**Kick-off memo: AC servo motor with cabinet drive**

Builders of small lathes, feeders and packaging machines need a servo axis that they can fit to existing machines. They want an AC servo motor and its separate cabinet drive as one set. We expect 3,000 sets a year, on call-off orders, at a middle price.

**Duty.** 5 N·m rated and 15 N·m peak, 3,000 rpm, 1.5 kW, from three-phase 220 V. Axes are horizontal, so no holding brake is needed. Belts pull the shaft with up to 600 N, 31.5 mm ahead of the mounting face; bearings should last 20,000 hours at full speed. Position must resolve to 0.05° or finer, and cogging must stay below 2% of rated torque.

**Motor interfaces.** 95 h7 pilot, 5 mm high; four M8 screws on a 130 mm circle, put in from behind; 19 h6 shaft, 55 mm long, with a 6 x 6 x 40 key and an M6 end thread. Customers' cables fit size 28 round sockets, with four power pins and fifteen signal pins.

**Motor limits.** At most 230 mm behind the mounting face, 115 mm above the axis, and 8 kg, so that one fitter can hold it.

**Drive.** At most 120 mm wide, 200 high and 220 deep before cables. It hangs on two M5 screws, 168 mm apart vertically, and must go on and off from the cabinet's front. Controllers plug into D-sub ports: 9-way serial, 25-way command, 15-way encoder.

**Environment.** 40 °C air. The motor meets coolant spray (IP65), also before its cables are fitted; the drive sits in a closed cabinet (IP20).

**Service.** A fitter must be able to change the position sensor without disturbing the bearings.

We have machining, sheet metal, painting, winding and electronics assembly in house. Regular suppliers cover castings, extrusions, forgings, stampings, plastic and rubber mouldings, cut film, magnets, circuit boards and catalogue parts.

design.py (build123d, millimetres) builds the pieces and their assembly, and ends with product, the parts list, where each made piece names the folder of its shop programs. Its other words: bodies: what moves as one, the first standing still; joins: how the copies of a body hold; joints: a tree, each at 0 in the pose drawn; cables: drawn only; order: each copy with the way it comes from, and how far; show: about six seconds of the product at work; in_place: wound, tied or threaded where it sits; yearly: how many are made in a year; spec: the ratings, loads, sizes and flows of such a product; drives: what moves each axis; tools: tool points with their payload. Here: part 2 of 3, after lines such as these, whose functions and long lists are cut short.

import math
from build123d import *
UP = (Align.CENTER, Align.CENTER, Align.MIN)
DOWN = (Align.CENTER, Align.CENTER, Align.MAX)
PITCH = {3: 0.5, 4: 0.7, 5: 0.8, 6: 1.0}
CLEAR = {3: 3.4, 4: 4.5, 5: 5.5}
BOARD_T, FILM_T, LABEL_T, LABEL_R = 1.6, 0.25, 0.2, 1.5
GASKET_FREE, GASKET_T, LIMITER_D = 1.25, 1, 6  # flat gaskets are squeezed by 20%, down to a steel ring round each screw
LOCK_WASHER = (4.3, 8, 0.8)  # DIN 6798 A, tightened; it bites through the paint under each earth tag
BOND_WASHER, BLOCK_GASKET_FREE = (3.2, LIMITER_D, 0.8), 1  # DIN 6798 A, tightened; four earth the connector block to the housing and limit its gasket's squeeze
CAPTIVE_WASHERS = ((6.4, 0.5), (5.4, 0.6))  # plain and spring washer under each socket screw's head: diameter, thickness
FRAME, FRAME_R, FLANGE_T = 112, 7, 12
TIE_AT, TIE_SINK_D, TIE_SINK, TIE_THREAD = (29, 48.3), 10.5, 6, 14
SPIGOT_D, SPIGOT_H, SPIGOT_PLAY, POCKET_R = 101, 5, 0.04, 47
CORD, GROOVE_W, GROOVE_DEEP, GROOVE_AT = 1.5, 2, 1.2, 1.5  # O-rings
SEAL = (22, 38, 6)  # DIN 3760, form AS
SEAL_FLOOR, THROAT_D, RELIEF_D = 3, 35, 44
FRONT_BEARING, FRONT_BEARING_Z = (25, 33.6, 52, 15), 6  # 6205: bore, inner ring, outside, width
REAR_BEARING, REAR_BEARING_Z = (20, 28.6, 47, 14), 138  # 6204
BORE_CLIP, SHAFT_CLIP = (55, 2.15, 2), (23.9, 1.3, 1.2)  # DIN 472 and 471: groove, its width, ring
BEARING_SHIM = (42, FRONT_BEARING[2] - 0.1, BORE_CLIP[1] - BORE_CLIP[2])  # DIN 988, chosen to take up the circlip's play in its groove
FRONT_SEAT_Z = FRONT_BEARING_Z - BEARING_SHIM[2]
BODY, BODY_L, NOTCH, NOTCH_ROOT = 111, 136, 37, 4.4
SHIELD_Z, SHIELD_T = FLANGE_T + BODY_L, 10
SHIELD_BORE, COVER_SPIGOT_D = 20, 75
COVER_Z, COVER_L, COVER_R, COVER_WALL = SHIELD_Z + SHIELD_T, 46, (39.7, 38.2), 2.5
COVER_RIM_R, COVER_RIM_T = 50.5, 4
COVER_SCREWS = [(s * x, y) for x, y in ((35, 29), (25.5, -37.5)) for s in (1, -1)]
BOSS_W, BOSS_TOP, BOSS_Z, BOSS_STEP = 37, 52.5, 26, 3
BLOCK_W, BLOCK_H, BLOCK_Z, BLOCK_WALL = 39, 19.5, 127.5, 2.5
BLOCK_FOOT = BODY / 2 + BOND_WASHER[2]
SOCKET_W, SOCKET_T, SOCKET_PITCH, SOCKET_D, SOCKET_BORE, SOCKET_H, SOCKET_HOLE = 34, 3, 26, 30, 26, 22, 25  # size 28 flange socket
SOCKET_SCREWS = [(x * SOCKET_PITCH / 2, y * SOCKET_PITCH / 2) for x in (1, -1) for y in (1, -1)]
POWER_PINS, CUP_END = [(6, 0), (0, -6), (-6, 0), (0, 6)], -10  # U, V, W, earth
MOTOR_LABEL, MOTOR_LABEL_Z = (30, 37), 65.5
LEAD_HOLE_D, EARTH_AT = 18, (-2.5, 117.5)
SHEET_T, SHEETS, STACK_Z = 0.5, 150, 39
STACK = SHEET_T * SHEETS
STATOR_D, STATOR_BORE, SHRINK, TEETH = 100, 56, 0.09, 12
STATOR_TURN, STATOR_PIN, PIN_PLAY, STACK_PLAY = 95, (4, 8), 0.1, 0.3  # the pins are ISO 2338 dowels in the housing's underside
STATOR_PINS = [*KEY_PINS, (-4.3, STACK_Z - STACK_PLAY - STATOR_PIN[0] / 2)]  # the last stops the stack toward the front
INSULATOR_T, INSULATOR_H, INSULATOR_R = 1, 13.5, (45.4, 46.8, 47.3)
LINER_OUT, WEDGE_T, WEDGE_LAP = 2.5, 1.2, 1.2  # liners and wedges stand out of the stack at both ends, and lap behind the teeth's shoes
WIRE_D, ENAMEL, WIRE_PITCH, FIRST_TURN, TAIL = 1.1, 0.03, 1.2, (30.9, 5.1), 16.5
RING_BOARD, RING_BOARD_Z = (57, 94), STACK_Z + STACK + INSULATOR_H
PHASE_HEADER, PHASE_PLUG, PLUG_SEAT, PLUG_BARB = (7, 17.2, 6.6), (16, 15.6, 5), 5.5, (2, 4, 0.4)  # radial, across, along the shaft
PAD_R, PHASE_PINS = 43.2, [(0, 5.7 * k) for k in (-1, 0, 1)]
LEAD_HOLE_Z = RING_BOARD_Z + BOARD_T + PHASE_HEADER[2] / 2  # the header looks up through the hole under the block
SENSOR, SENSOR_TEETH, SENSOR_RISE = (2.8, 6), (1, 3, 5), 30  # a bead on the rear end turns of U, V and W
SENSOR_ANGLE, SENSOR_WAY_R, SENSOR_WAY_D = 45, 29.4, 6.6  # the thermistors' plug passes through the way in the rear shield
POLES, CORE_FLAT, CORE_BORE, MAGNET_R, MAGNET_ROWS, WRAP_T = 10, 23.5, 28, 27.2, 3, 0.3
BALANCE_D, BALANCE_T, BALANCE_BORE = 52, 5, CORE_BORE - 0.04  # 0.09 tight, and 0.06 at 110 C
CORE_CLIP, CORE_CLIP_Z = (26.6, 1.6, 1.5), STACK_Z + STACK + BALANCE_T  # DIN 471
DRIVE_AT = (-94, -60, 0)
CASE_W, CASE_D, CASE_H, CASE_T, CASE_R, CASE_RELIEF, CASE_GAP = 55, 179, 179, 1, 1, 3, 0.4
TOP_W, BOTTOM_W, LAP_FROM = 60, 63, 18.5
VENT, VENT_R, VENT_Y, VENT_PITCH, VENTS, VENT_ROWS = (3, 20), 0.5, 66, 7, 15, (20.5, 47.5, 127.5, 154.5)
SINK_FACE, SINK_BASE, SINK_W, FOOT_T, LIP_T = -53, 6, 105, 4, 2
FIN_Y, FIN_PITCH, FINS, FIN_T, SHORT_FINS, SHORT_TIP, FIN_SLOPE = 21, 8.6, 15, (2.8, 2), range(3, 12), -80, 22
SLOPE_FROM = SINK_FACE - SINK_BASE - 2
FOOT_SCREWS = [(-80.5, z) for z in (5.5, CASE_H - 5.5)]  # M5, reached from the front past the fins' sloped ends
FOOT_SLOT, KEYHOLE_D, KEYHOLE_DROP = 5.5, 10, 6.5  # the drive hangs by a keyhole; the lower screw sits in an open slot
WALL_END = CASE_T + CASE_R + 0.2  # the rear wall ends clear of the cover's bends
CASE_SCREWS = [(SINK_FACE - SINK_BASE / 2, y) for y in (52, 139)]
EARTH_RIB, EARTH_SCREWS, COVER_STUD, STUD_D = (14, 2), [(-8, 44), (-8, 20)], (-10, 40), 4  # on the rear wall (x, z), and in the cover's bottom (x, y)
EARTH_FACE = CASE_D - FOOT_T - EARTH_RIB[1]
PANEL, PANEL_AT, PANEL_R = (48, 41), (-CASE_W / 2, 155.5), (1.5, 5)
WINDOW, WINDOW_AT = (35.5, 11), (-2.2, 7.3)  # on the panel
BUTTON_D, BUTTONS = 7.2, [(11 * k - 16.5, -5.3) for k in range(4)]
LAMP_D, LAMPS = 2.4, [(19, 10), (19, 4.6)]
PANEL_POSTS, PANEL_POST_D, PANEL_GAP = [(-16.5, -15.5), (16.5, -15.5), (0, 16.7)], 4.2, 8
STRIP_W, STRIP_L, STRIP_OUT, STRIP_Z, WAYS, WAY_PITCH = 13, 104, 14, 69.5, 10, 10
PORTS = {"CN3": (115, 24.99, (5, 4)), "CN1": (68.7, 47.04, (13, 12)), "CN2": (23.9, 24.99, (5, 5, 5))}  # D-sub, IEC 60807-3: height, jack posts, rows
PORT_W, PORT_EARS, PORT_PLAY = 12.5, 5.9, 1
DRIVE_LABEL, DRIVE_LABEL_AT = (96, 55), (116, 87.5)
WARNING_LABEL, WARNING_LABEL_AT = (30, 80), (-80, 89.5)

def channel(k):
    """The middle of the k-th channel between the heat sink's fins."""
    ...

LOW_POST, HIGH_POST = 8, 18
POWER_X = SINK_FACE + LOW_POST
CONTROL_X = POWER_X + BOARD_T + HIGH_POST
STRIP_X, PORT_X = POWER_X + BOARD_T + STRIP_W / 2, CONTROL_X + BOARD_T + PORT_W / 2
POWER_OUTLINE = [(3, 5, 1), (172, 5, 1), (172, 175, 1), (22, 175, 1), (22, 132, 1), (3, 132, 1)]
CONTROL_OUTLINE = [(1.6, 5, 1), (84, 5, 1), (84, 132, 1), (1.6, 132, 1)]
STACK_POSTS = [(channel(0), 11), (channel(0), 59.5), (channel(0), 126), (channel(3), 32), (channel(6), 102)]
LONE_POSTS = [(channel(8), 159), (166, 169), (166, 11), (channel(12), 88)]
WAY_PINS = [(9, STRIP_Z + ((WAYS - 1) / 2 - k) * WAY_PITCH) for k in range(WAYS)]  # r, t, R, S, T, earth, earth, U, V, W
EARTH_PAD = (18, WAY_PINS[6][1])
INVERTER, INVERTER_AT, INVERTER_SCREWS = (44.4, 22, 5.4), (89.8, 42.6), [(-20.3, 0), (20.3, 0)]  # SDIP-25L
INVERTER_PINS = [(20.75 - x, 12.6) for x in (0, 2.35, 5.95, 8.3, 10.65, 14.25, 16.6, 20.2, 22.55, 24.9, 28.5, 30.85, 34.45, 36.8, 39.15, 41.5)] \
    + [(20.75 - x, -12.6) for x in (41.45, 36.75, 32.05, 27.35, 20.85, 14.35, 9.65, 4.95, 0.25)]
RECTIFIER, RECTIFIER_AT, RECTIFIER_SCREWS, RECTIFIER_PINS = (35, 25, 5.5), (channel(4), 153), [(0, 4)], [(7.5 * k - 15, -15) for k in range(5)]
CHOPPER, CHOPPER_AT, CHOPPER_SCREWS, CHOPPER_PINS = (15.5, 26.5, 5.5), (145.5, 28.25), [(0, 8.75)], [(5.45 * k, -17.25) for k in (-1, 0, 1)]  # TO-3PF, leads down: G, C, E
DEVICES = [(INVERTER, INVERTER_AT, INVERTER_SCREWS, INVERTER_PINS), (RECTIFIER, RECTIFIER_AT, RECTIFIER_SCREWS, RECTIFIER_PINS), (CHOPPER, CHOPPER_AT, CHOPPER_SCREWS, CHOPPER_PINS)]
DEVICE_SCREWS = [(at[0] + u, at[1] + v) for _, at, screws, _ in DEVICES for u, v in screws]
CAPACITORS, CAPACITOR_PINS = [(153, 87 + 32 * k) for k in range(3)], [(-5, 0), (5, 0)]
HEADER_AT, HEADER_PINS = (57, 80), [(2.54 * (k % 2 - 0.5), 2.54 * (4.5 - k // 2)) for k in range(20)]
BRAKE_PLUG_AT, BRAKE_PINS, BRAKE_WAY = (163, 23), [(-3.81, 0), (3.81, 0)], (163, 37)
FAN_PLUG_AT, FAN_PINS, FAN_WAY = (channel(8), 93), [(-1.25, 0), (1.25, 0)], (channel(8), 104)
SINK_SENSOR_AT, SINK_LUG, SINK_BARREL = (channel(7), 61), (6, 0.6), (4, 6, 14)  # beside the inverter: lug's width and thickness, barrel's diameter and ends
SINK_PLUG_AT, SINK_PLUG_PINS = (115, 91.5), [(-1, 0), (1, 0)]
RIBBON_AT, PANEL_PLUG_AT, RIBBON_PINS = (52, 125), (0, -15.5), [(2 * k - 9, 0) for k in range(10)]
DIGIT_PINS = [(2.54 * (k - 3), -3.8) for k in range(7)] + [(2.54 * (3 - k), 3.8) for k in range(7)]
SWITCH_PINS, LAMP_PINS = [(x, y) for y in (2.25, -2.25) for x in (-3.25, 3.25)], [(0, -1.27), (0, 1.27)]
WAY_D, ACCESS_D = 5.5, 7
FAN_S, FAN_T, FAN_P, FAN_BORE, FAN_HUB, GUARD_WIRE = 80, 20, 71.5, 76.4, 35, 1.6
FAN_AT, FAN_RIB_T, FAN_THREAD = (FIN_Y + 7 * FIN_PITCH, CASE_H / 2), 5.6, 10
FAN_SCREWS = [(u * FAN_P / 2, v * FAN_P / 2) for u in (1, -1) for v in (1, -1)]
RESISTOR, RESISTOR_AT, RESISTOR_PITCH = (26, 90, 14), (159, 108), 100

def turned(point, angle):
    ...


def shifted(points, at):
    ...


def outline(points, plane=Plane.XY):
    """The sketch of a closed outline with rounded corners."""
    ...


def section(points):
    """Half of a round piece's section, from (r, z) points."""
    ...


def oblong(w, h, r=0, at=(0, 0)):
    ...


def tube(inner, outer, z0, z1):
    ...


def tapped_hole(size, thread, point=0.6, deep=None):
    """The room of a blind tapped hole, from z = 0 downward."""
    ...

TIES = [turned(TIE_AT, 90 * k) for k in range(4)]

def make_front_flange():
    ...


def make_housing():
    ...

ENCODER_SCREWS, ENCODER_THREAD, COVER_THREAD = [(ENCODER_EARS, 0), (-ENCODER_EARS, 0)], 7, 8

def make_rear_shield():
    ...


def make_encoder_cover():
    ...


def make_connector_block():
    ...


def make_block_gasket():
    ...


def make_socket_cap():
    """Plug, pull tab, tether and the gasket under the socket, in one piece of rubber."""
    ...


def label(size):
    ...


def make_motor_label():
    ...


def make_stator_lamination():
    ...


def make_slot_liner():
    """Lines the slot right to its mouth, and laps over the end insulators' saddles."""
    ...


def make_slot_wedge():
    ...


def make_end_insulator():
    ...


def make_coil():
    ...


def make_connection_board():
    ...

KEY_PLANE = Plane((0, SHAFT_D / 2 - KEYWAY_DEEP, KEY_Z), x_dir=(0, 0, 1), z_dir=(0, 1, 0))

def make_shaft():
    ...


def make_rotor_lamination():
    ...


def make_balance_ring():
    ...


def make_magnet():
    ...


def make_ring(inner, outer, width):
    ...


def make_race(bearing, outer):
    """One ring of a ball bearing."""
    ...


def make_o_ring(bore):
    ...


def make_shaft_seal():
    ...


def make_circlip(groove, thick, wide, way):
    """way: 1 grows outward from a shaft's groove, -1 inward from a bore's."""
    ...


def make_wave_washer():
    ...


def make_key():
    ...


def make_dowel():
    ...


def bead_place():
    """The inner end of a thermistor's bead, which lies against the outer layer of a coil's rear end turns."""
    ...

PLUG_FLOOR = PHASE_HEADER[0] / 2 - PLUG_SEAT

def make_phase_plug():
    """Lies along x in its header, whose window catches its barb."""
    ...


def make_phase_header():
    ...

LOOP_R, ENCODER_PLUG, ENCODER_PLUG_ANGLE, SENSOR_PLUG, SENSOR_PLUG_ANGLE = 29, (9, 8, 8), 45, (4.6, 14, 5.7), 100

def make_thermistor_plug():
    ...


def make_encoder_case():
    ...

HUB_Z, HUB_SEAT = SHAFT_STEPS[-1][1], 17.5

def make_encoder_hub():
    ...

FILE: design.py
def make_socket(pins, d):
    floor = SOCKET_H - 15
    with BuildPart() as socket:
        extrude(outline(oblong(SOCKET_W, SOCKET_W, 3)), SOCKET_T)
        revolve(section([(0, -6), (SOCKET_HOLE / 2 - 0.5, -6), (SOCKET_HOLE / 2 - 0.5, 0), (SOCKET_D / 2, 0), (SOCKET_D / 2, SOCKET_H), (SOCKET_BORE / 2, SOCKET_H),
                         (SOCKET_BORE / 2, floor), (0, floor)]), Axis.Z)
        with Locations((0, SOCKET_BORE / 2, floor)):
            Box(2.5, 2.5, 8, align=UP)  # the key that clocks the plug
        with Locations(*[(x, y, CUP_END) for x, y in pins]):
            Cylinder(d / 2, floor + 8 - CUP_END, align=UP)
        with Locations(*SOCKET_SCREWS):
            Hole(CLEAR[3] / 2)
    return socket.part


TAG_T, TAG_BEND, TAG_EYE = 0.3, 5.5, 6.9


def make_solder_tag():
    with BuildPart() as tag:
        with BuildSketch():
            Circle(3.5)
            Rectangle(TAG_BEND, 3.5, align=(Align.MIN, Align.CENTER))
            Circle(4.3 / 2, mode=Mode.SUBTRACT)
        extrude(amount=TAG_T)
        with BuildSketch(Plane.YZ.offset(TAG_BEND - TAG_T / 2)):
            Rectangle(3.5, TAG_EYE, align=(Align.CENTER, Align.MIN))
            with Locations((0, TAG_EYE)):
                Circle(3.5 / 2)
                Circle(0.8, mode=Mode.SUBTRACT)
        extrude(amount=TAG_T)
    return tag.part


def shank(size, length):
    return [(size / 2, 0.12 * size - length), (0.38 * size, -length), (0, -length)]


def make_cap_screw(size, length):
    head, key = {4: (7, 3), 5: (8.5, 4)}[size]
    with BuildPart() as screw:
        revolve(section([(0, size), (head / 2 - 0.4, size), (head / 2, size - 0.4), (head / 2, 0), (size / 2, 0), *shank(size, length)]), Axis.Z)
        with BuildSketch(Plane.XY.offset(size)):
            RegularPolygon(key / 2, 6, major_radius=False)
        extrude(amount=-0.55 * size, mode=Mode.SUBTRACT)
    return screw.part


def make_pan_screw(size, length):
    head, high = {3: (5.6, 2.4), 4: (8, 3.1)}[size]
    with BuildPart() as screw:
        revolve(section([(0, high), (head / 2, high, 0.55 * high), (head / 2, 0), (size / 2, 0), *shank(size, length)]), Axis.Z)
        with BuildSketch(Plane.XY.offset(high)):
            Rectangle(size, size / 4)
            Rectangle(size / 4, size)
        extrude(amount=-0.6 * high, mode=Mode.SUBTRACT)
    return screw.part


WASHERS_T = sum(t for _, t in CAPTIVE_WASHERS)


def make_washer_screw(length):
    """An M3 pan head screw with its captive washers; the plain one bears on z = 0."""
    with BuildPart() as screw:
        with Locations((0, 0, WASHERS_T)):
            add(make_pan_screw(3, length))
        for (d, t), z in zip(CAPTIVE_WASHERS, (0, CAPTIVE_WASHERS[0][1])):
            revolve(tube(0, d, z, z + t), Axis.Z)
    return screw.part


def make_stud():
    with BuildPart() as stud:
        Cylinder(STUD_D / 2, 8, align=UP)
        chamfer(stud.edges().group_by(Axis.Z)[-1], 0.45)
    return stud.part


def make_nut():
    with BuildPart() as nut:
        with BuildSketch():
            RegularPolygon(7 / 2, 6, major_radius=False)
            Circle(STUD_D / 2, mode=Mode.SUBTRACT)
        extrude(amount=3.2)
    return nut.part


SUNK_HEAD, SUNK_HOLE = 6.7, 5.4


def make_sunk_screw(length):
    with BuildPart() as screw:
        revolve(section([(0, 0), (SUNK_HEAD / 2, 0), (1.5, 1.5 - SUNK_HEAD / 2), *shank(3, length)]), Axis.Z)
        with BuildSketch():
            RegularPolygon(1, 6, major_radius=False)
        extrude(amount=-1.3, mode=Mode.SUBTRACT)
    return screw.part


# ---- Drive: made pieces ----
def sink_outline():
    back, rear, front = SINK_FACE - SINK_BASE, CASE_D - FOOT_T, CASE_T + CASE_GAP
    points = [(SINK_FACE, front, 0.5), (SINK_FACE, rear, 2), (-EARTH_RIB[0], rear, 0.5), (-EARTH_RIB[0], EARTH_FACE, 0.5), (-WALL_END, EARTH_FACE, 0.5),
              (-WALL_END, CASE_D, 0.5), (-SINK_W, CASE_D, 0.5), (-SINK_W, rear, 0.5), (back, rear, 2)]
    for k in reversed(range(FINS)):
        y, (root, thin), tip = FIN_Y + k * FIN_PITCH, FIN_T, SHORT_TIP if k in SHORT_FINS else -SINK_W
        if k in (SHORT_FINS[0], SHORT_FINS[-1]):  # the ribs that the fan is screwed to
            y, root, thin = FAN_AT[0] + math.copysign(FAN_P / 2, y - FAN_AT[0]), FAN_RIB_T, FAN_RIB_T
        points += [(back, y + root / 2, 1.2), (tip, y + thin / 2, 0.6), (tip, y - thin / 2, 0.6), (back if k else SINK_FACE - LIP_T, y - root / 2, 1.2)]
    return points + [(SINK_FACE - LIP_T, front, 0.5)]


RESISTOR_SCREWS = shifted([(0, RESISTOR_PITCH / 2), (0, -RESISTOR_PITCH / 2)], RESISTOR_AT)
SINK_THREADS, CASE_THREAD, CASE_SINK, THROUGH_BASE = STACK_POSTS + LONE_POSTS + DEVICE_SCREWS + RESISTOR_SCREWS + [SINK_SENSOR_AT], 9, 5, SINK_BASE + 2


def make_heat_sink():
    low, high, drop = CASE_T, CASE_H - CASE_T, (SINK_W + 1 + SLOPE_FROM) * math.tan(math.radians(FIN_SLOPE))
    case_thread, fan_thread = tapped_hole(3, CASE_THREAD), tapped_hole(3, FAN_THREAD)
    with BuildPart() as sink:
        extrude(outline(sink_outline(), Plane.XY.offset(low)), high - low)
        for z, way in ((low, 1), (high, -1)):  # the fins' sloped ends
            extrude(outline([(SLOPE_FROM, z), (-SINK_W - 1, z), (-SINK_W - 1, z + way * drop)], Plane.XZ), channel(FINS), dir=(0, 1, 0), mode=Mode.SUBTRACT)
        with BuildSketch(Plane.YZ.offset(SINK_FACE)):
            with Locations(*SINK_THREADS):
                Circle(3 / 2)
            with Locations(FAN_WAY, BRAKE_WAY):
                Circle(WAY_D / 2)
        extrude(amount=-THROUGH_BASE, mode=Mode.SUBTRACT)
        with BuildSketch(Plane.XZ.offset(-CASE_D)):
            with Locations(*shifted(FOOT_SCREWS, (0, -KEYHOLE_DROP / 2))):
                SlotCenterToCenter(KEYHOLE_DROP, FOOT_SLOT, rotation=90)
            with Locations(*shifted(FOOT_SCREWS[1:], (0, -KEYHOLE_DROP))):
                Circle(KEYHOLE_D / 2)
            with Locations(*EARTH_SCREWS):
                Circle(4 / 2)
        extrude(amount=CASE_D - EARTH_FACE, mode=Mode.SUBTRACT)
        with Locations(*[Pos(x, y, z) * Rot(flip, 0, 0) for x, y in CASE_SCREWS for z, flip in ((low, 180), (high, 0))]):
            add(case_thread, mode=Mode.SUBTRACT)
        with Locations(*[(x, y, low) for x, y in CASE_SCREWS]):
            Cone(CASE_SINK / 2, 0, CASE_SINK / 2, align=UP, mode=Mode.SUBTRACT)
        with Locations(*[Pos(SHORT_TIP, y, z) * Rot(0, -90, 0) for y, z in shifted(FAN_SCREWS, FAN_AT)]):
            add(fan_thread, mode=Mode.SUBTRACT)
    return sink.part


def front_windows():
    """Square openings in the cover's front: middle (x, z), width, height."""
    ports = [((PORT_X, z), PORT_W + PORT_PLAY, round(posts + PORT_EARS + PORT_PLAY)) for z, posts, _ in PORTS.values()]
    return [*ports, ((STRIP_X, STRIP_Z), STRIP_W + 1, STRIP_L + 1), (shifted([WINDOW_AT], PANEL_AT)[0], WINDOW[0] + 0.5, WINDOW[1] + 0.5)]


def front_holes():
    """Round openings in the cover's front: diameter, places (x, z)."""
    return [(d, shifted(places, PANEL_AT)) for d, places in ((BUTTON_D + 0.6, BUTTONS), (LAMP_D + 0.6, LAMPS), (PANEL_POST_D, PANEL_POSTS))]


def make_drive_cover():
    t, r, bend, free = CASE_T, CASE_R, CASE_R + CASE_T, CASE_RELIEF
    corner = [(0, free), (0, 0, bend), (-free, 0), (-free, t), (-t, t, r), (-t, free)]
    with BuildPart() as cover:
        with Locations((-t, free, free)):  # right side
            Box(t, CASE_D - free, CASE_H - 2 * free, align=Align.MIN)
        extrude(outline(corner, Plane.XY.offset(free)), CASE_H - 2 * free, dir=(0, 0, 1))
        with Locations((-CASE_W, 0, t + CASE_GAP)):  # front
            Box(CASE_W - free, t, CASE_H - 2 * (t + CASE_GAP), align=Align.MIN)
        for wide, z, line in ((BOTTOM_W, 0, corner), (TOP_W, CASE_H - t, [(p[0], CASE_H - p[1], *p[2:]) for p in corner])):
            extrude(outline(line, Plane.XZ.offset(-free)), CASE_D - free, dir=(0, 1, 0))
            extrude(outline([(-free, 0), (-free, CASE_D), (-wide, CASE_D), (-wide, LAP_FROM), (-CASE_W, LAP_FROM), (-CASE_W, 0)], Plane.XY.offset(z)), t, dir=(0, 0, 1))
        with BuildSketch(Plane.YZ):
            with Locations(*[(VENT_Y + k * VENT_PITCH, z) for k in range(VENTS) for z in VENT_ROWS]):
                RectangleRounded(*VENT, VENT_R)
        extrude(amount=-t, mode=Mode.SUBTRACT)
        with BuildSketch(Plane.XZ):
            for at, w, h in front_windows():
                with Locations(at):
                    Rectangle(w, h)
            for d, places in front_holes():
                with Locations(*places):
                    Circle(d / 2)
        extrude(amount=-t, mode=Mode.SUBTRACT)
        with Locations(COVER_STUD):
            Cylinder(STUD_D / 2, t, align=UP, mode=Mode.SUBTRACT)
        with Locations(*CASE_SCREWS):
            Cylinder(SUNK_HOLE / 2, t, align=UP, mode=Mode.SUBTRACT)  # countersunk below
            Cone(SUNK_HEAD / 2, SUNK_HEAD / 2 - t, t, align=UP, mode=Mode.SUBTRACT)
            with Locations((0, 0, CASE_H)):
                Hole(CLEAR[3] / 2, t)
    return cover.part


def overlay_outline():
    return [(x, y, PANEL_R[1 - k % 2]) for k, (x, y, _) in enumerate(oblong(*PANEL))]


OVERLAY_HOLES, OVERLAY_WINDOW = [(BUTTON_D + 0.4, BUTTONS), (LAMP_D, LAMPS)], oblong(*WINDOW, 0.5, WINDOW_AT)


def make_overlay():
    with BuildPart() as overlay:
        extrude(outline(overlay_outline()), FILM_T)
        extrude(outline(OVERLAY_WINDOW), FILM_T, mode=Mode.SUBTRACT)
        for d, places in OVERLAY_HOLES:
            with Locations(*places):
                Hole(d / 2)
    return overlay.part


KEYPAD_T, BUTTON_H, SWITCH_H = 1, 2.3, 5
PIP_GAP, LEG_D, LEG_SQUEEZE = 0.3, 2.4, 0.3


def make_keypad():
    """Four keys on a web, which a leg on each side of every key holds against the cover's front; each key's pip stands clear of its switch."""
    with BuildPart() as keypad:
        extrude(outline(oblong(PANEL[0], 11, 2, (0, BUTTONS[0][1]))), -KEYPAD_T)
        with Locations(*BUTTONS):
            Cylinder(BUTTON_D / 2, BUTTON_H, align=UP)
            Cylinder(2, PANEL_GAP - SWITCH_H - CASE_T - PIP_GAP, align=DOWN)
        with Locations((0, BUTTONS[0][1])), GridLocations(BUTTONS[1][0] - BUTTONS[0][0], 0, len(BUTTONS) + 1, 1):
            Cone(LEG_D / 2 - 0.2, LEG_D / 2, PANEL_GAP - CASE_T + LEG_SQUEEZE, align=DOWN)
        fillet(keypad.edges().group_by(Axis.Z)[-1], 0.6)
    return keypad.part


def make_drive_label():
    return label(DRIVE_LABEL)


def make_warning_label():
    return label(WARNING_LABEL)


INSULATION_T, INSULATION_OUTLINE, INSULATION_HOLE = 0.5, oblong(170, 175, 2, (87.8, CASE_H / 2 + 0.5)), 7
INSULATION_HOLES = STACK_POSTS + LONE_POSTS + [FAN_WAY, BRAKE_WAY]
INSULATION_WINDOWS = [oblong(size[0] + 1, size[1] + 1, 0.5, at) for size, at, _, _ in DEVICES]
INSULATION_WINDOWS.append(shifted(oblong(SINK_LUG[0] + 1, SINK_BARREL[2] + SINK_LUG[0] / 2 + 1, 0.5, (0, SINK_BARREL[2] / 2 - SINK_LUG[0] / 4)), SINK_SENSOR_AT))


def make_insulating_sheet():
    with BuildPart() as sheet:
        extrude(outline(INSULATION_OUTLINE), INSULATION_T)
        for window in INSULATION_WINDOWS:
            extrude(outline(window), INSULATION_T, mode=Mode.SUBTRACT)
        with Locations(*INSULATION_HOLES):
            Hole(INSULATION_HOLE / 2)
    return sheet.part


def port_contacts(name):
    """A D-sub's contacts in their order: along the port, across its face, and the tail's distance from the front."""
    rows = PORTS[name][2]
    if len(rows) == 2:
        return [(2.77 * (k - (n - 1) / 2), 1.42 - 2.84 * row, 11.74 - 2.84 * row) for row, n in enumerate(rows) for k in range(n)]
    return [(2.29 * (k - 2 + (0.25, -0.25, 0.25)[row]), 1.98 * (1 - row), 12.86 - 2.54 * row) for row, n in enumerate(rows) for k in range(n)]


def port_pins(name):
    return [(y, PORTS[name][0] + along) for along, _, y in port_contacts(name)]


def port_locks(name):
    return [(10.32, PORTS[name][0] + s * PORTS[name][1] / 2) for s in (1, -1)]


def bare_board(edge, holes):
    with BuildPart() as board:
        with BuildSketch():
            add(outline(edge))
            for d, places in holes:
                with Locations(*places):
                    Circle(d / 2, mode=Mode.SUBTRACT)
        extrude(amount=BOARD_T)
    return board.part


FINE_HOLE, PIN_HOLE, HEAVY_HOLE, CAPACITOR_HOLE, POST_HOLE = 0.8, 1, 1.5, 2, 3.2
POWER_OPENINGS = [(ACCESS_D, [*DEVICE_SCREWS, FAN_WAY]), (WAY_D, [BRAKE_WAY])]
DISPLAY_OUTLINE = oblong(PANEL[0], PANEL[1] + 1, 1)


def make_power_board():
    inverter = shifted(INVERTER_PINS, INVERTER_AT)
    heavy = WAY_PINS + inverter[16:] + shifted(RECTIFIER_PINS, RECTIFIER_AT) + shifted(CHOPPER_PINS, CHOPPER_AT) + shifted(BRAKE_PINS, BRAKE_PLUG_AT)
    fine = inverter[:16] + shifted(HEADER_PINS, HEADER_AT) + shifted(FAN_PINS, FAN_PLUG_AT) + shifted(SINK_PLUG_PINS, SINK_PLUG_AT)
    bus = [p for at in CAPACITORS for p in shifted(CAPACITOR_PINS, at)]
    return bare_board(POWER_OUTLINE, [*POWER_OPENINGS, (POST_HOLE, STACK_POSTS + LONE_POSTS), (HEAVY_HOLE, heavy), (PIN_HOLE, fine), (CAPACITOR_HOLE, [*bus, EARTH_PAD])])


def make_control_board():
    fine = [p for name in PORTS for p in port_pins(name)] + shifted(HEADER_PINS, HEADER_AT)
    return bare_board(CONTROL_OUTLINE, [(POST_HOLE, STACK_POSTS + [p for name in PORTS for p in port_locks(name)]), (PIN_HOLE, fine), (FINE_HOLE, shifted(RIBBON_PINS, RIBBON_AT))])


def make_display_board():
    fine = shifted(DIGIT_PINS, WINDOW_AT) + shifted(RIBBON_PINS, PANEL_PLUG_AT) + [p for at in LAMPS for p in shifted(LAMP_PINS, at)]
    return bare_board(DISPLAY_OUTLINE, [(POST_HOLE, PANEL_POSTS), (PIN_HOLE, [p for at in BUTTONS for p in shifted(SWITCH_PINS, at)]), (FINE_HOLE, fine)])


# ---- Drive: bought parts; those on a board stand on z = 0 with their leads below ----
LEAD_L = BOARD_T + 1.4


def make_power_device(size, screws, pins):
    """Lies on the heat sink, with its leads bent up through the power board."""
    with BuildPart() as device:
        Box(*size, align=UP)
        for x, y in pins:
            d = 0.8 if len(pins) > 5 and y > 0 else 1.3
            with Locations((x, y / 2, 3)):
                Box(0.6, abs(y), 0.6)
            with Locations((x, y, 2.5)):
                Cylinder(d / 2, LOW_POST + LEAD_L - 2.5, align=UP)
        chamfer(device.edges().group_by(Axis.Z)[-1], 0.3)
        with Locations(*screws):
            Hole(CLEAR[3] / 2)
    return device.part


def make_sink_thermistor():
    """A ring lug, with the thermistor potted in its barrel."""
    (wide, thick), (d, start, end) = SINK_LUG, SINK_BARREL
    with BuildPart() as sensor:
        with BuildSketch():
            Circle(wide / 2)
            Rectangle(d, end, align=(Align.CENTER, Align.MIN))
        extrude(amount=thick)
        with Locations((0, (start + end) / 2, (d + thick) / 2)):
            Cylinder(d / 2, end - start, rotation=(90, 0, 0))
        Hole(CLEAR[3] / 2)
    return sensor.part


def make_leaded_box(size, pins, d, length=LEAD_L):
    with BuildPart() as body:
        Box(*size, align=UP)
        with Locations(*pins):
            Cylinder(d / 2, length, align=DOWN)
    return body.part


def make_plug(size, pins, d):
    """A keyed header with its plug in it."""
    with BuildPart() as plug:
        add(make_leaded_box((*size[:2], size[2] - 2), pins, d))
        Box(size[0] - 1.2, size[1] - 1.2, size[2], align=UP)
        with Locations((0, -size[1] / 2, size[2] / 2)):
            Box(size[0] / 3, 1.6, size[2] / 2)
    return plug.part


def make_capacitor():
    with BuildPart() as capacitor:
        revolve(section([(0, 0), (15, 0, 1), (15, 35, 1.5), (0, 35)]), Axis.Z)
        with Locations(*CAPACITOR_PINS):
            Cylinder(0.9, 4, align=DOWN)
    return capacitor.part


def make_stacking_header():
    with BuildPart() as header:
        add(make_leaded_box((5, 25.4, HIGH_POST - 8.5), HEADER_PINS, 0.8))
        with Locations(*HEADER_PINS):
            Box(0.64, 0.64, HIGH_POST - 2.5, align=UP)
    return header.part


def make_stacking_socket():
    with BuildPart() as socket:
        add(make_leaded_box((5, 25.4, 8.5), HEADER_PINS, 0.8))
        with Locations(*[(x, y, 2) for x, y in HEADER_PINS]):
            Box(0.66, 0.66, 7, align=UP, mode=Mode.SUBTRACT)
    return socket.part


WAY_FLOOR, GUARD_PEG, GUARD_PEGS = 8 - STRIP_OUT, (1.6, 3), STRIP_L - 2.8


def make_terminal():
    """One way of the barrier strip: clamp screw, square washer and the angled pin."""
    with BuildPart() as terminal:
        with Locations(Plane.YZ.offset(WAY_FLOOR).location * Pos(0, STRIP_W / 2) * Rot(180, 0, 0)):
            Box(7.4, 9.5, 1.6, align=UP)
            with Locations((0, 0, 1.6)):
                add(make_pan_screw(3, 1.5))
            Box(1.4, 1.4, WAY_PINS[0][0] - WAY_FLOOR + 0.7, align=DOWN)
        with Locations((WAY_PINS[0][0], 0, -LEAD_L)):
            Cylinder(0.65, LEAD_L + STRIP_W / 2, align=UP)
    return terminal.part


def make_barrier_strip():
    terminal = make_terminal()
    with BuildPart() as strip:
        Box(2 * STRIP_OUT, STRIP_L, STRIP_W, align=UP)
        with GridLocations(0, WAY_PITCH, 1, WAYS):
            with Locations((WAY_FLOOR, 0, 0)):
                Box(STRIP_OUT, WAY_PITCH - 1.6, STRIP_W, align=(Align.MAX, Align.CENTER, Align.MIN), mode=Mode.SUBTRACT)
            add(terminal, mode=Mode.SUBTRACT)
        with Locations(Plane.YZ.offset(-STRIP_OUT).location * Pos(0, STRIP_W / 2)), GridLocations(GUARD_PEGS, 0, 2, 1):
            Cylinder(GUARD_PEG[0] / 2, GUARD_PEG[1] + 0.5, align=UP, mode=Mode.SUBTRACT)
    return strip.part


def make_terminal_guard():
    w = STRIP_W / 2
    with BuildPart() as guard:
        extrude(section([(-w - 0.8, -2), (-w - 0.8, 1.2, 0.8), (w + 0.8, 1.2, 0.8), (w + 0.8, -2), (w, -2), (w, 0), (-w, 0), (-w, -2)]), STRIP_L / 2, both=True)
        with GridLocations(0, GUARD_PEGS, 1, 2):
            Cylinder(GUARD_PEG[0] / 2, GUARD_PEG[1], align=DOWN)
    return guard.part


PORT_FACE = Plane((0.4, 0, PORT_W / 2), x_dir=(0, -1, 0), z_dir=(-1, 0, 0))


def d_shape(name, inset):
    long, wide = (PORTS[name][1] - 8.2) / 2 - inset, 3.95 - inset
    return outline([(1.3 - long, -wide, 2), (long - 1.3, -wide, 2), (long, wide, 2), (-long, wide, 2)], PORT_FACE)


def make_port_shell(name):
    posts = PORTS[name][1]
    with BuildPart() as shell:
        extrude(outline(oblong(posts + PORT_EARS, PORT_W, 1), PORT_FACE), -0.8)
        extrude(d_shape(name, 0), 6)
        extrude(d_shape(name, 0.5), 6, both=True, mode=Mode.SUBTRACT)
        with BuildSketch(PORT_FACE):  # jack posts, 4-40 UNC
            with GridLocations(posts, 0, 2, 1):
                RegularPolygon(4.75 / 2, 6, major_radius=False)
                Circle(2.6 / 2, mode=Mode.SUBTRACT)
        extrude(amount=6)
    return shell.part


def make_port_insert(name):
    z, posts, _ = PORTS[name]
    with BuildPart() as insert:
        with Locations((PORT_FACE.origin.X + 0.8, 0, 0)):
            Box(12.5, posts + PORT_EARS, PORT_W, align=(Align.MIN, Align.CENTER, Align.MIN))
        extrude(d_shape(name, 0.5), 6.2, both=True)
        with BuildSketch(PORT_FACE.offset(1)):
            with Locations(*[(-along, across) for along, across, _ in port_contacts(name)]):
                Circle(0.6)
        extrude(amount=6, mode=Mode.SUBTRACT)
        for d, places in ((0.8, port_pins(name)), (3, port_locks(name))):
            with Locations(*shifted(places, (0, -z))):
                Cylinder(d / 2, LEAD_L, align=DOWN)
    return insert.part


def make_display():
    with BuildPart() as display:
        add(make_leaded_box((WINDOW[0] - 0.2, WINDOW[1] - 0.2, PANEL_GAP - 0.1), DIGIT_PINS, 0.6))
        with BuildSketch(Plane.XY.offset(PANEL_GAP - 0.1)):
            with GridLocations(6.8, 0, 5, 1):
                with GridLocations(0, 3.6, 1, 3):
                    Rectangle(2.8, 0.7)
                with GridLocations(3.8, 3.6, 2, 2):
                    Rectangle(0.7, 2.8)
        extrude(amount=-0.2, mode=Mode.SUBTRACT)
    return display.part


def make_lamp():
    with BuildPart() as lamp:
        add(make_leaded_box((3, 4, 4), LAMP_PINS, 0.6))
        Cylinder(LAMP_D / 2, PANEL_GAP - 0.1, align=UP)
    return lamp.part


def make_switch():
    with BuildPart() as switch:
        add(make_leaded_box((6, 6, 3.5), SWITCH_PINS, 0.8))
        Cylinder(1.75, SWITCH_H, align=UP)
    return switch.part


def make_standoff(length):
    with BuildPart() as standoff:
        with BuildSketch():
            RegularPolygon(5.5 / 2, 6, major_radius=False)
        extrude(amount=length)
        Cylinder(1.5, 6, align=DOWN)
        with Locations((0, 0, length)):
            Hole(1.5, 6)
    return standoff.part


def make_bush():
    with BuildPart() as bush:
        revolve(section([(WAY_D / 2 - 0.5, 1), (WAY_D / 2 + 0.6, 1), (WAY_D / 2 + 0.6, 0), (WAY_D / 2 + 0.1, 0), (WAY_D / 2 + 0.1, -SINK_BASE),
                         (WAY_D / 2 + 0.3, -SINK_BASE), (WAY_D / 2 - 0.1, -SINK_BASE - 1), (WAY_D / 2 - 0.5, -SINK_BASE - 1)]), Axis.Z)
    return bush.part


def make_fan_frame():
    with BuildPart() as frame:
        with BuildSketch(Plane.XY, Plane.XY.offset(FAN_T - 4)):
            RectangleRounded(FAN_S, FAN_S, 3.5)
        extrude(amount=4)
        Cylinder(FAN_S / 2 - 0.2, FAN_T, align=UP)
        with Locations(*FAN_SCREWS):
            Cylinder(3.6, FAN_T, align=UP)
            Hole(4.3 / 2)
        Hole(FAN_BORE / 2)
        with BuildSketch():
            Circle(FAN_HUB / 2)
            Rectangle(FAN_BORE + 1, 4)
            Rectangle(4, FAN_BORE + 1)
        extrude(amount=3)
        Cylinder(4, FAN_T - 7, align=UP)
    return frame.part


def make_fan_rotor():
    with BuildPart() as blade:
        for r, lean, chord in ((FAN_HUB / 2 - 3, 50, 17), (FAN_BORE / 2 - 3.5, 30, 25)):
            with BuildSketch(Plane((r, 0, FAN_T / 2 + 1.5), x_dir=(0, *turned((1, 0), lean)), z_dir=(1, 0, 0))):
                Rectangle(chord, 1)
        loft()
    with BuildPart() as rotor:
        revolve(section([(4.05, 3.4), (FAN_HUB / 2, 3.4), (FAN_HUB / 2, FAN_T - 0.5, 1.4), (0, FAN_T - 0.5), (0, FAN_T - 7), (4.05, FAN_T - 7)]), Axis.Z)
        with PolarLocations(0, 7):
            add(blade.part)
    return rotor.part


def make_fan_guard():
    with BuildPart() as guard:
        with BuildSketch():
            for r in range(38, 7, -6):
                Circle(r + GUARD_WIRE / 2)
                Circle(r - GUARD_WIRE / 2, mode=Mode.SUBTRACT)
            with PolarLocations(29, 4, 45):
                Rectangle(42, GUARD_WIRE)
            with Locations(*FAN_SCREWS):
                Circle(3.8)
                Circle(CLEAR[3] / 2, mode=Mode.SUBTRACT)
        extrude(amount=GUARD_WIRE)
    return guard.part


RESISTOR_FOOT = 2


def make_resistor():
    with BuildPart() as resistor:
        Box(*RESISTOR, align=UP)
        Box(RESISTOR[0], RESISTOR_PITCH + 8, RESISTOR_FOOT, align=UP)
        with Locations(*[(4 * k, 0, RESISTOR[2]) for k in range(-2, 3)]):
            Box(2, RESISTOR[1], 2, mode=Mode.SUBTRACT)
        with GridLocations(0, RESISTOR_PITCH, 1, 2):
            Hole(CLEAR[3] / 2)
    return resistor.part


# ---- Places ----
MOTOR = Plane((0, 0, FRAME / 2), x_dir=(-1, 0, 0), z_dir=(0, 1, 0)).location
STATOR = MOTOR * Pos(0, 0, STACK_Z) * Rot(0, 0, STATOR_TURN)
DRIVE = Pos(*DRIVE_AT)
FLIP = Rot(180, 0, 0)


def axial(z, at=(0, 0)):
    return MOTOR * Pos(*at, z)


def on_top(height, z, x=0):
    return MOTOR * Pos(x, height, z) * Rot(-90, 0, 0)


def inboard(x, at=(0, 0)):
    """On a plane of the drive that faces its right side."""
    return DRIVE * Plane.YZ.offset(x).location * Pos(*at)


def outboard(x, at):
    return inboard(x, at) * FLIP


def on_panel(depth, at=(0, 0)):
    return DRIVE * Plane.XZ.offset(-depth).location * Pos(*PANEL_AT) * Pos(*at)


SOCKET_SEATS = [on_top(BLOCK_FOOT + BLOCK_H, BLOCK_Z), on_top(BOSS_TOP, COVER_Z + BOSS_Z)]
PHASE_SEAT = axial(RING_BOARD_Z + BOARD_T, (0, PAD_R)) * Rot(0, 0, 90)
EARTH_SEATS = [on_top(BODY / 2, EARTH_AT[1], EARTH_AT[0]), *[DRIVE * Plane((x, EARTH_FACE, z), x_dir=(0, 0, 1), z_dir=(0, -1, 0)).location for x, z in EARTH_SCREWS],
               DRIVE * Pos(*COVER_STUD, CASE_T) * Rot(0, 0, 90)]  # housing, heat sink from the strip, heat sink to the cover, cover
POWER_TOP, CONTROL_TOP, SINK_BACK = POWER_X + BOARD_T, CONTROL_X + BOARD_T, SINK_FACE - SINK_BASE
BRAKE_PLUG, FAN_PLUG, RIBBON_PLUG, SINK_PLUG = (15.2, 8.6, 22), (6.7, 5, 18), (22, 4.5, 8), (6, 4.5, 8)
FIN_LEAN = (FIN_T[0] - FIN_T[1]) / 2 / (SINK_W + SINK_FACE - LIP_T)
ON_FIN = DRIVE * Plane((WARNING_LABEL_AT[0], FIN_Y - FIN_T[1] / 2 - FIN_LEAN * (SINK_W + WARNING_LABEL_AT[0]), WARNING_LABEL_AT[1]), x_dir=(1, -FIN_LEAN, 0), z_dir=(-FIN_LEAN, -1, 0)).location

if __name__ == "__main__":
    stator_lamination, rotor_lamination, liner, insulator, coil = make_stator_lamination(), make_rotor_lamination(), make_slot_liner(), make_end_insulator(), make_coil()
    magnet, balance_ring, cap, body_seal = make_magnet(), make_balance_ring(), make_socket_cap(), make_o_ring(SPIGOT_D)
    tie_screw, cover_screw, sunk_screw = make_cap_screw(5, 16), make_cap_screw(4, 10), make_sunk_screw(8)
    m3 = {length: make_pan_screw(3, length) for length in (6, 8, 10, 30)}

    block_screw, socket_screw, bond_washer = make_washer_screw(30), make_washer_screw(10), make_ring(*BOND_WASHER)
    wedge, bead, dowel = make_slot_wedge(), make_ring(0, *SENSOR), make_dowel()
    earth_tag, earth_screw, lock_washer, limiter = make_solder_tag(), make_pan_screw(4, 6), make_ring(*LOCK_WASHER), make_ring(3.1, LIMITER_D, GASKET_T)
    low_post, high_post, panel_post = make_standoff(LOW_POST), make_standoff(HIGH_POST), make_ring(3, PANEL_POST_D, PANEL_GAP)
    capacitor, terminal, lamp, switch, bush, ribbon_plug = make_capacitor(), make_terminal(), make_lamp(), make_switch(), make_bush(), make_plug(RIBBON_PLUG, RIBBON_PINS, 0.6)
    signal_pins = [turned((8, 0), 36 * k) for k in range(10)] + [turned((4, 0), 90 * k) for k in range(4)] + [(0, 0)]
    groove = GROOVE_AT + GROOVE_W / 2
    assembly = Compound(children=[
        axial(FLANGE_T) * make_housing(),  # Housing-1
        MOTOR * make_front_flange(),  # Front flange-1
        axial(SHIELD_Z) * make_rear_shield(),  # Rear shield-1
        axial(COVER_Z) * make_encoder_cover(),  # Encoder cover-1
        *[axial(TIE_SINK, at) * FLIP * tie_screw for at in TIES],  # Shield screw
        *[axial(COVER_Z - TIE_SINK, at) * tie_screw for at in TIES],  # Shield screw
        *[axial(COVER_Z + COVER_RIM_T, at) * cover_screw for at in COVER_SCREWS],  # Encoder cover screw
        *[axial(z) * body_seal for z in (FLANGE_T + groove, SHIELD_Z - groove)],  # Shield O-ring
        axial(COVER_Z + groove) * make_o_ring(COVER_SPIGOT_D),  # Cover O-ring-1
        *[STATOR * Pos(0, 0, k * SHEET_T) * stator_lamination for k in range(SHEETS)],  # Stator lamination
        *[STATOR * Pos(0, 0, -LINER_OUT) * Rot(0, 0, 360 / TEETH * (k + 0.5)) * liner for k in range(TEETH)],  # Slot liner
        *[STATOR * Pos(0, 0, -LINER_OUT) * Rot(0, 0, 360 / TEETH * (k + 0.5)) * wedge for k in range(TEETH)],  # Slot wedge
        *[STATOR * end * insulator for end in (FLIP, Pos(0, 0, STACK))],  # End insulator
        *[STATOR * Rot(0, 0, 360 / TEETH * k) * coil for k in range(TEETH)],  # Coil
        STATOR * Pos(0, 0, STACK + INSULATOR_H) * make_connection_board(),  # Connection board-1
        PHASE_SEAT * make_phase_header(),  # Phase header-1
        PHASE_SEAT * make_phase_plug(),  # Phase plug-1
        *[STATOR * Rot(0, 0, 360 / TEETH * k) * Pos(*bead_place()) * Rot(0, 90, 0) * bead for k in SENSOR_TEETH],  # Thermistor
        *[on_top(-BODY / 2, z, x) * dowel for x, z in STATOR_PINS],  # Stator pin
        MOTOR * make_shaft(),  # Shaft-1
        MOTOR * KEY_PLANE.location * make_key(),  # Key-1
        *[axial(STACK_Z + k * SHEET_T) * rotor_lamination for k in range(SHEETS)],  # Rotor lamination
        *[axial(STACK_Z + row * STACK / MAGNET_ROWS) * Rot(0, 0, 360 / POLES * k) * magnet for row in range(MAGNET_ROWS) for k in range(POLES)],  # Magnet
        axial(STACK_Z) * make_ring(2 * MAGNET_R, 2 * (MAGNET_R + WRAP_T), STACK),  # Rotor wrap-1
        *[place * balance_ring for place in (axial(STACK_Z) * FLIP, axial(STACK_Z + STACK + BALANCE_T) * FLIP)],  # Balance ring
        axial(CORE_CLIP_Z) * make_circlip(CORE_CLIP[0], CORE_CLIP[2], 3.2, 1),  # Core circlip-1
        axial(FRONT_BEARING_Z) * make_race(FRONT_BEARING, False),  # Front bearing inner ring-1
        axial(FRONT_BEARING_Z) * make_race(FRONT_BEARING, True),  # Front bearing outer ring-1
        axial(REAR_BEARING_Z) * make_race(REAR_BEARING, False),  # Rear bearing inner ring-1
        axial(REAR_BEARING_Z) * make_race(REAR_BEARING, True),  # Rear bearing outer ring-1
        axial(FRONT_SEAT_Z) * make_ring(*BEARING_SHIM),  # Bearing shim-1
        axial(FRONT_BEARING_Z + FRONT_BEARING[3]) * make_circlip(BORE_CLIP[0], BORE_CLIP[2], 4.4, -1),  # Bore circlip-1
        axial(FRONT_BEARING_Z - SHAFT_CLIP[2]) * make_circlip(SHAFT_CLIP[0], SHAFT_CLIP[2], 2.8, 1),  # Shaft circlip-1
        axial(REAR_BEARING_Z + REAR_BEARING[3]) * make_wave_washer(),  # Wave washer-1
        axial(SEAL_FLOOR - SEAL[2]) * make_shaft_seal(),  # Shaft seal-1
        axial(COVER_Z) * Rot(0, 0, SENSOR_PLUG_ANGLE) * Pos(LOOP_R, 0) * make_thermistor_plug(),  # Thermistor plug-1
        axial(COVER_Z) * make_encoder_case(),  # Encoder case-1
        axial(HUB_Z) * make_encoder_hub(),  # Encoder hub-1
        axial(HUB_Z + HUB_SEAT) * make_cap_screw(4, 12),  # Encoder hub screw-1
        *[axial(COVER_Z + 0.5, at) * m3[6] for at in ENCODER_SCREWS],  # Encoder foot screw
        on_top(BODY / 2, BLOCK_Z) * make_block_gasket(),  # Block gasket-1
        on_top(BLOCK_FOOT, BLOCK_Z) * make_connector_block(),  # Connector block-1
        *[on_top(BODY / 2, BLOCK_Z) * Pos(*at) * bond_washer for at in SOCKET_SCREWS],  # Bonding washer
        *[seat * Pos(*at) * limiter for seat in SOCKET_SEATS for at in SOCKET_SCREWS],  # Limiter ring
        *[seat * lock_washer for seat in EARTH_SEATS],  # Toothed washer
        *[seat * Pos(0, 0, LOCK_WASHER[2]) * earth_tag for seat in EARTH_SEATS],  # Earth tag
        *[seat * Pos(0, 0, LOCK_WASHER[2] + TAG_T) * earth_screw for seat in EARTH_SEATS[:3]],  # Earth screw
        *[seat * cap for seat in SOCKET_SEATS],  # Socket cap
        SOCKET_SEATS[0] * Pos(0, 0, GASKET_T) * make_socket(POWER_PINS, 2.5),  # Power socket-1
        SOCKET_SEATS[1] * Pos(0, 0, GASKET_T) * make_socket(signal_pins, 1.2),  # Encoder socket-1
        *[SOCKET_SEATS[0] * Pos(*at, GASKET_T + SOCKET_T) * block_screw for at in SOCKET_SCREWS],  # Block screw
        *[SOCKET_SEATS[1] * Pos(*at, GASKET_T + SOCKET_T) * socket_screw for at in SOCKET_SCREWS],  # Socket screw
        on_top(BODY / 2, MOTOR_LABEL_Z) * make_motor_label(),  # Motor label-1

        DRIVE * make_heat_sink(),  # Heat sink-1
        DRIVE * make_drive_cover(),  # Drive cover-1
        DRIVE * Pos(*COVER_STUD) * make_stud(),  # Earth stud-1
        EARTH_SEATS[3] * Pos(0, 0, LOCK_WASHER[2] + TAG_T) * make_nut(),  # Earth nut-1
        *[DRIVE * Pos(*at, CASE_H) * m3[8] for at in CASE_SCREWS],  # Top screw
        *[DRIVE * Pos(*at) * FLIP * sunk_screw for at in CASE_SCREWS],  # Bottom screw
        inboard(SINK_FACE) * make_insulating_sheet(),  # Insulating sheet-1
        inboard(SINK_FACE, INVERTER_AT) * make_power_device(INVERTER, INVERTER_SCREWS, INVERTER_PINS),  # Inverter module-1
        inboard(SINK_FACE, RECTIFIER_AT) * make_power_device(RECTIFIER, RECTIFIER_SCREWS, RECTIFIER_PINS),  # Rectifier-1
        inboard(SINK_FACE, CHOPPER_AT) * make_power_device(CHOPPER, CHOPPER_SCREWS, CHOPPER_PINS),  # Chopper transistor-1
        *[inboard(SINK_FACE + size[2], p) * m3[10] for size, at, screws, _ in DEVICES for p in shifted(screws, at)],  # Device screw
        inboard(SINK_FACE, SINK_SENSOR_AT) * make_sink_thermistor(),  # Sink thermistor-1
        inboard(SINK_FACE + SINK_LUG[1], SINK_SENSOR_AT) * m3[6],  # Sink thermistor screw-1
        *[inboard(SINK_FACE, at) * low_post for at in STACK_POSTS + LONE_POSTS],  # Short standoff
        inboard(POWER_X) * make_power_board(),  # Power board-1
        *[inboard(POWER_TOP, at) * capacitor for at in CAPACITORS],  # Bus capacitor
        inboard(POWER_TOP, (0, STRIP_Z)) * make_barrier_strip(),  # Barrier strip-1
        *[inboard(POWER_TOP, (0, z)) * terminal for _, z in WAY_PINS],  # Terminal
        DRIVE * Pos(STRIP_X, -STRIP_OUT, STRIP_Z) * Rot(90, 0, 0) * make_terminal_guard(),  # Terminal guard-1
        inboard(POWER_TOP, HEADER_AT) * make_stacking_header(),  # Stacking header-1
        inboard(POWER_TOP, BRAKE_PLUG_AT) * make_plug(BRAKE_PLUG, BRAKE_PINS, 1.3),  # Resistor plug-1
        inboard(POWER_TOP, FAN_PLUG_AT) * make_plug(FAN_PLUG, FAN_PINS, 0.8),  # Fan plug-1
        inboard(POWER_TOP, SINK_PLUG_AT) * make_plug(SINK_PLUG, SINK_PLUG_PINS, 0.8),  # Sink thermistor plug-1
        *[inboard(POWER_TOP, at) * high_post for at in STACK_POSTS],  # Long standoff
        inboard(CONTROL_X) * make_control_board(),  # Control board-1
        outboard(CONTROL_X, HEADER_AT) * make_stacking_socket(),  # Stacking socket-1
        inboard(CONTROL_TOP, (0, PORTS["CN1"][0])) * make_port_shell("CN1"),  # Command port shell-1
        inboard(CONTROL_TOP, (0, PORTS["CN1"][0])) * make_port_insert("CN1"),  # Command port-1
        inboard(CONTROL_TOP, (0, PORTS["CN2"][0])) * make_port_shell("CN2"),  # Encoder port shell-1
        inboard(CONTROL_TOP, (0, PORTS["CN2"][0])) * make_port_insert("CN2"),  # Encoder port-1
        inboard(CONTROL_TOP, (0, PORTS["CN3"][0])) * make_port_shell("CN3"),  # Serial port shell-1
        inboard(CONTROL_TOP, (0, PORTS["CN3"][0])) * make_port_insert("CN3"),  # Serial port-1
        *[place * ribbon_plug for place in (inboard(CONTROL_TOP, RIBBON_AT), on_panel(PANEL_GAP + BOARD_T, PANEL_PLUG_AT) * FLIP)],  # Ribbon plug
        *[inboard(POWER_TOP, at) * m3[6] for at in LONE_POSTS],  # Board screw
        *[inboard(CONTROL_TOP, at) * m3[6] for at in STACK_POSTS],  # Board screw
        *[on_panel(PANEL_GAP + BOARD_T, at) * FLIP * m3[6] for at in PANEL_POSTS],  # Board screw
        *[on_panel(0, at) * FLIP * panel_post for at in PANEL_POSTS],  # Panel standoff
        on_panel(PANEL_GAP + BOARD_T) * make_display_board(),  # Display board-1
        on_panel(PANEL_GAP, WINDOW_AT) * make_display(),  # Display-1
        *[on_panel(PANEL_GAP, at) * lamp for at in LAMPS],  # Lamp
        *[on_panel(PANEL_GAP, at) * switch for at in BUTTONS],  # Key switch
        on_panel(CASE_T) * make_keypad(),  # Keypad-1
        on_panel(0) * make_overlay(),  # Overlay-1
        inboard(0, DRIVE_LABEL_AT) * make_drive_label(),  # Drive label-1
        ON_FIN * make_warning_label(),  # Warning label-1
        outboard(SHORT_TIP, FAN_AT) * make_fan_frame(),  # Fan frame-1
        outboard(SHORT_TIP, FAN_AT) * make_fan_rotor(),  # Fan rotor-1
        outboard(SHORT_TIP - FAN_T, FAN_AT) * make_fan_guard(),  # Fan guard-1
        *[outboard(SHORT_TIP - FAN_T - GUARD_WIRE, at) * m3[30] for at in shifted(FAN_SCREWS, FAN_AT)],  # Fan screw
        outboard(SINK_BACK, RESISTOR_AT) * make_resistor(),  # Braking resistor-1
        *[outboard(SINK_BACK - RESISTOR_FOOT, at) * m3[6] for at in RESISTOR_SCREWS],  # Resistor screw
        *[inboard(SINK_FACE, at) * bush for at in (FAN_WAY, BRAKE_WAY)],  # Grommet
    ])


def made(name, material, finish, **more):
    return {name: {"folder": name.lower().replace(" ", "_"), "material": material, "finish": finish, **more}}


def bought(name, what, material=None, finish=None, grams=None, **more):
    given = {"material": material, "finish": finish, "grams": grams}
    return {name: {"bought": what, **{k: v for k, v in given.items() if v}, **more}}


def thread(size, start, end, male=False):
    return {"male": male, "d": size, "pitch": PITCH[size], "from": list(start), "to": list(end)}


def post_threads(length):
    return [thread(3, (0, 0, 0), (0, 0, -6), True), thread(3, (0, 0, length), (0, 0, length - 6))]


def washer_screw(name, length, grams):
    return bought(name, f"pan head screw M3x{length}, cross recess, with captive spring and plain washers", "steel", "zinc steel", grams,
                  threads=[thread(3, (0, 0, 0), (0, 0, WASHERS_T - length), True)])


def copies(name, count, first=1):
    return [f"{name}-{k}" for k in range(first, first + count)]


def put(names, way=None, travel=30):
    return {"put": [names] if isinstance(names, str) else names, **({"from": way, "travel": travel} if way else {})}


def core(name, sheets):
    """The die stacks the sheets, and their varnish bakes them into one pack."""
    return {"group": name, "steps": [put(sheets[0]), *[put(sheet, REAR, 5) for sheet in sheets[1:]]]}


def cable(d, colour, place, *stations):
    """A lead through (point, direction) stations in the coordinates of place."""
    through = []
    for point, way in stations:
        at = (place * Pos(*point)).position
        through.append(["frame", list(at), list((place * Pos(*point) * Pos(*way)).position - at)])
    return {"d": d, "finish": f"{colour} plastic", "through": through}


def phase_lead(way, pin, colour):
    """From the phase plug to a solder cup of the power socket."""
    z = BLOCK_Z - pin[1]
    return cable(1.8, colour, MOTOR, ((-way[1], PAD_R + PLUG_FLOOR + PHASE_PLUG[0], LEAD_HOLE_Z), (0, 1, 0)), ((pin[0], POWER_CUPS, z), (0, 7, z - LEAD_HOLE_Z)))


def round_encoder(angle, z):
    """A station of a lead that lies clockwise round the encoder."""
    return (*turned((LOOP_R, 0), angle), COVER_Z + z), (*turned((0, -1), angle), 0)


def plug_end(angle, along, z):
    return (*turned((LOOP_R, along), angle), COVER_Z + z), round_encoder(angle, z)[1]


def in_stator(angle, point, way):
    return turned((*point[:2], STACK_Z + point[2]), STATOR_TURN + angle), turned(way, STATOR_TURN + angle)


def at_bead(k, side, way):
    """Where one of a bead's two leads leaves it (way -1) or reaches it (1)."""
    x, y, z = bead_place()
    return in_stator(360 / TEETH * SENSOR_TEETH[k], (x, y, z + side), (way, 0, 0))


def laced(angle, way, row=0):
    """A station of a thermistor lead that is laced round the inside of the end turns."""
    return in_stator(angle, (LACING_R, 0, bead_place()[2] + row), (0, way, 0))


def bead_link(k):
    """Joins two beads in series."""
    start, end = (360 / TEETH * tooth for tooth in SENSOR_TEETH[k:k + 2])
    return cable(0.9, "white", MOTOR, at_bead(k, -0.5, -1), *[laced(angle, 1, -0.5) for angle in (start - 4, start + 15, end - 26)], at_bead(k + 1, 0.5 - k, 1))


def sensor_lead(k, side):
    """From the first or last bead through the rear shield to the plug."""
    way, start, rise = 2 * side, 360 / TEETH * (SENSOR_TEETH[k] - 0.5), SENSOR_ANGLE - 2 * side
    run = range(round(start + 11 * way), round(SENSOR_ANGLE - 10 * way), round(22 * way))
    return cable(0.9, "white", MOTOR, at_bead(k, 0.5, -1), *[laced(angle, way, 1.5) for angle in run], in_stator(rise, (LACING_R, 0, STACK + TAIL), (0, 0, 1)),
                 *[in_stator(rise, (SENSOR_WAY_R, 0, z - STACK_Z), (0, 0, 1)) for z in (REAR_BEARING_Z, COVER_Z - 1)],
                 round_encoder(STATOR_TURN + SENSOR_ANGLE - 10, 3.5 - side), plug_end(SENSOR_PLUG_ANGLE, SENSOR_PLUG[1] / 2, SENSOR_PLUG[2] / 2 - side))


def sensor_tail(side):
    """From the thermistors' plug to the encoder socket."""
    return cable(0.9, "white", MOTOR * Pos(0, 0, side), plug_end(SENSOR_PLUG_ANGLE, -SENSOR_PLUG[1] / 2, SENSOR_PLUG[2] / 2),
                 *[round_encoder(50 - 55 * k, 9 + 2 * k) for k in range(6)], ((0, SIGNAL_CUPS, COVER_Z + BOSS_Z - 4), (0, 1, 0)))


def tag_eye(seat):
    """The eye of an earth tag in the drive's coordinates."""
    return tuple((DRIVE.inverse() * EARTH_SEATS[seat] * Pos(TAG_BEND, 0, LOCK_WASHER[2] + TAG_EYE)).position)


def brake_lead(side):
    (y, z), top = BRAKE_WAY, POWER_TOP + BRAKE_PLUG[2]
    return cable(1.8, "white", DRIVE, ((SINK_BACK - 9, y + side, RESISTOR_AT[1] - RESISTOR[1] / 2), (0, 0, -1)), ((SINK_BACK - 9, y + side, z + 7), (0, 0, -1)),
                 ((SINK_BACK - 2, y + side, z), (1, 0, 0)), ((POWER_TOP, y + side, z), (1, 0, 0)), ((top, y + 3 * side, z), (1, 0, 0)),
                 ((top + 7, y + 3.5 * side, z - 7), (0, 0, -1)), ((top, y + BRAKE_PINS[1][0] * side, BRAKE_PLUG_AT[1]), (-1, 0, 0)))


def fan_lead(side, colour):
    (y, z), top, edge = FAN_WAY, POWER_TOP + FAN_PLUG[2], FAN_AT[1] + FAN_S / 2
    y += 0.8 * side
    return cable(1.4, colour, DRIVE, ((SHORT_TIP - 2, y, edge), (0, 0, 1)), ((SHORT_TIP + 5, y, edge + 7), (1, 0, 0)), ((SHORT_TIP + 12, y, edge), (0, 0, -1)),
                 ((SHORT_TIP + 12, y, z + 7), (0, 0, -1)), ((SINK_BACK - 2, y, z), (1, 0, 0)), ((top, y, z), (1, 0, 0)), ((top + 5.5, y, z - 5.5), (0, 0, -1)),
                 ((top, y, FAN_PLUG_AT[1]), (-1, 0, 0)))


def sink_sensor_lead(side):
    """Under the power board, up through the fan leads' opening, and over to its plug."""
    (y, z), (way_y, way_z), (plug_y, plug_z) = SINK_SENSOR_AT, FAN_WAY, SINK_PLUG_AT
    low, top = SINK_FACE + (SINK_BARREL[0] + SINK_LUG[1]) / 2, POWER_TOP + SINK_PLUG[2]
    return cable(1, "black", DRIVE * Pos(0, 0.6 * side, 0), ((low, y, z + SINK_BARREL[2]), (0, 0, 1)), ((low, way_y, way_z - 7), (0, 0, 1)), ((POWER_X, way_y, way_z - 2), (1, 0, 0)),
                 ((top, way_y, way_z - 2), (1, 0, 0)), ((top + 10 - 0.6 * side, (way_y + plug_y) / 2, (way_z + plug_z) / 2 - 1), (0, 2, -1)), ((top, plug_y - 1.6 * side, plug_z), (-1, 0, 0)))


FRONT, REAR, LEFT, RIGHT, ABOVE, BELOW = [0, -1, 0], [0, 1, 0], [-1, 0, 0], [1, 0, 0], [0, 0, 1], [0, 0, -1]
STATOR_STACK, ROTOR_STACK = copies("Stator lamination", SHEETS), copies("Rotor lamination", SHEETS)
COILS, LINERS, MAGNETS = copies("Coil", TEETH), copies("Slot liner", TEETH), copies("Magnet", POLES * MAGNET_ROWS)
WEDGES, BEADS, POWER_DEVICES = copies("Slot wedge", TEETH), copies("Thermistor", len(SENSOR_TEETH)), ["Inverter module-1", "Rectifier-1", "Chopper transistor-1"]
ENCODER = "hollow-shaft optical encoder 48, 2500 lines with commutation tracks, D-bore, slotted feet and keyed plug, 5 V 0.6 W"
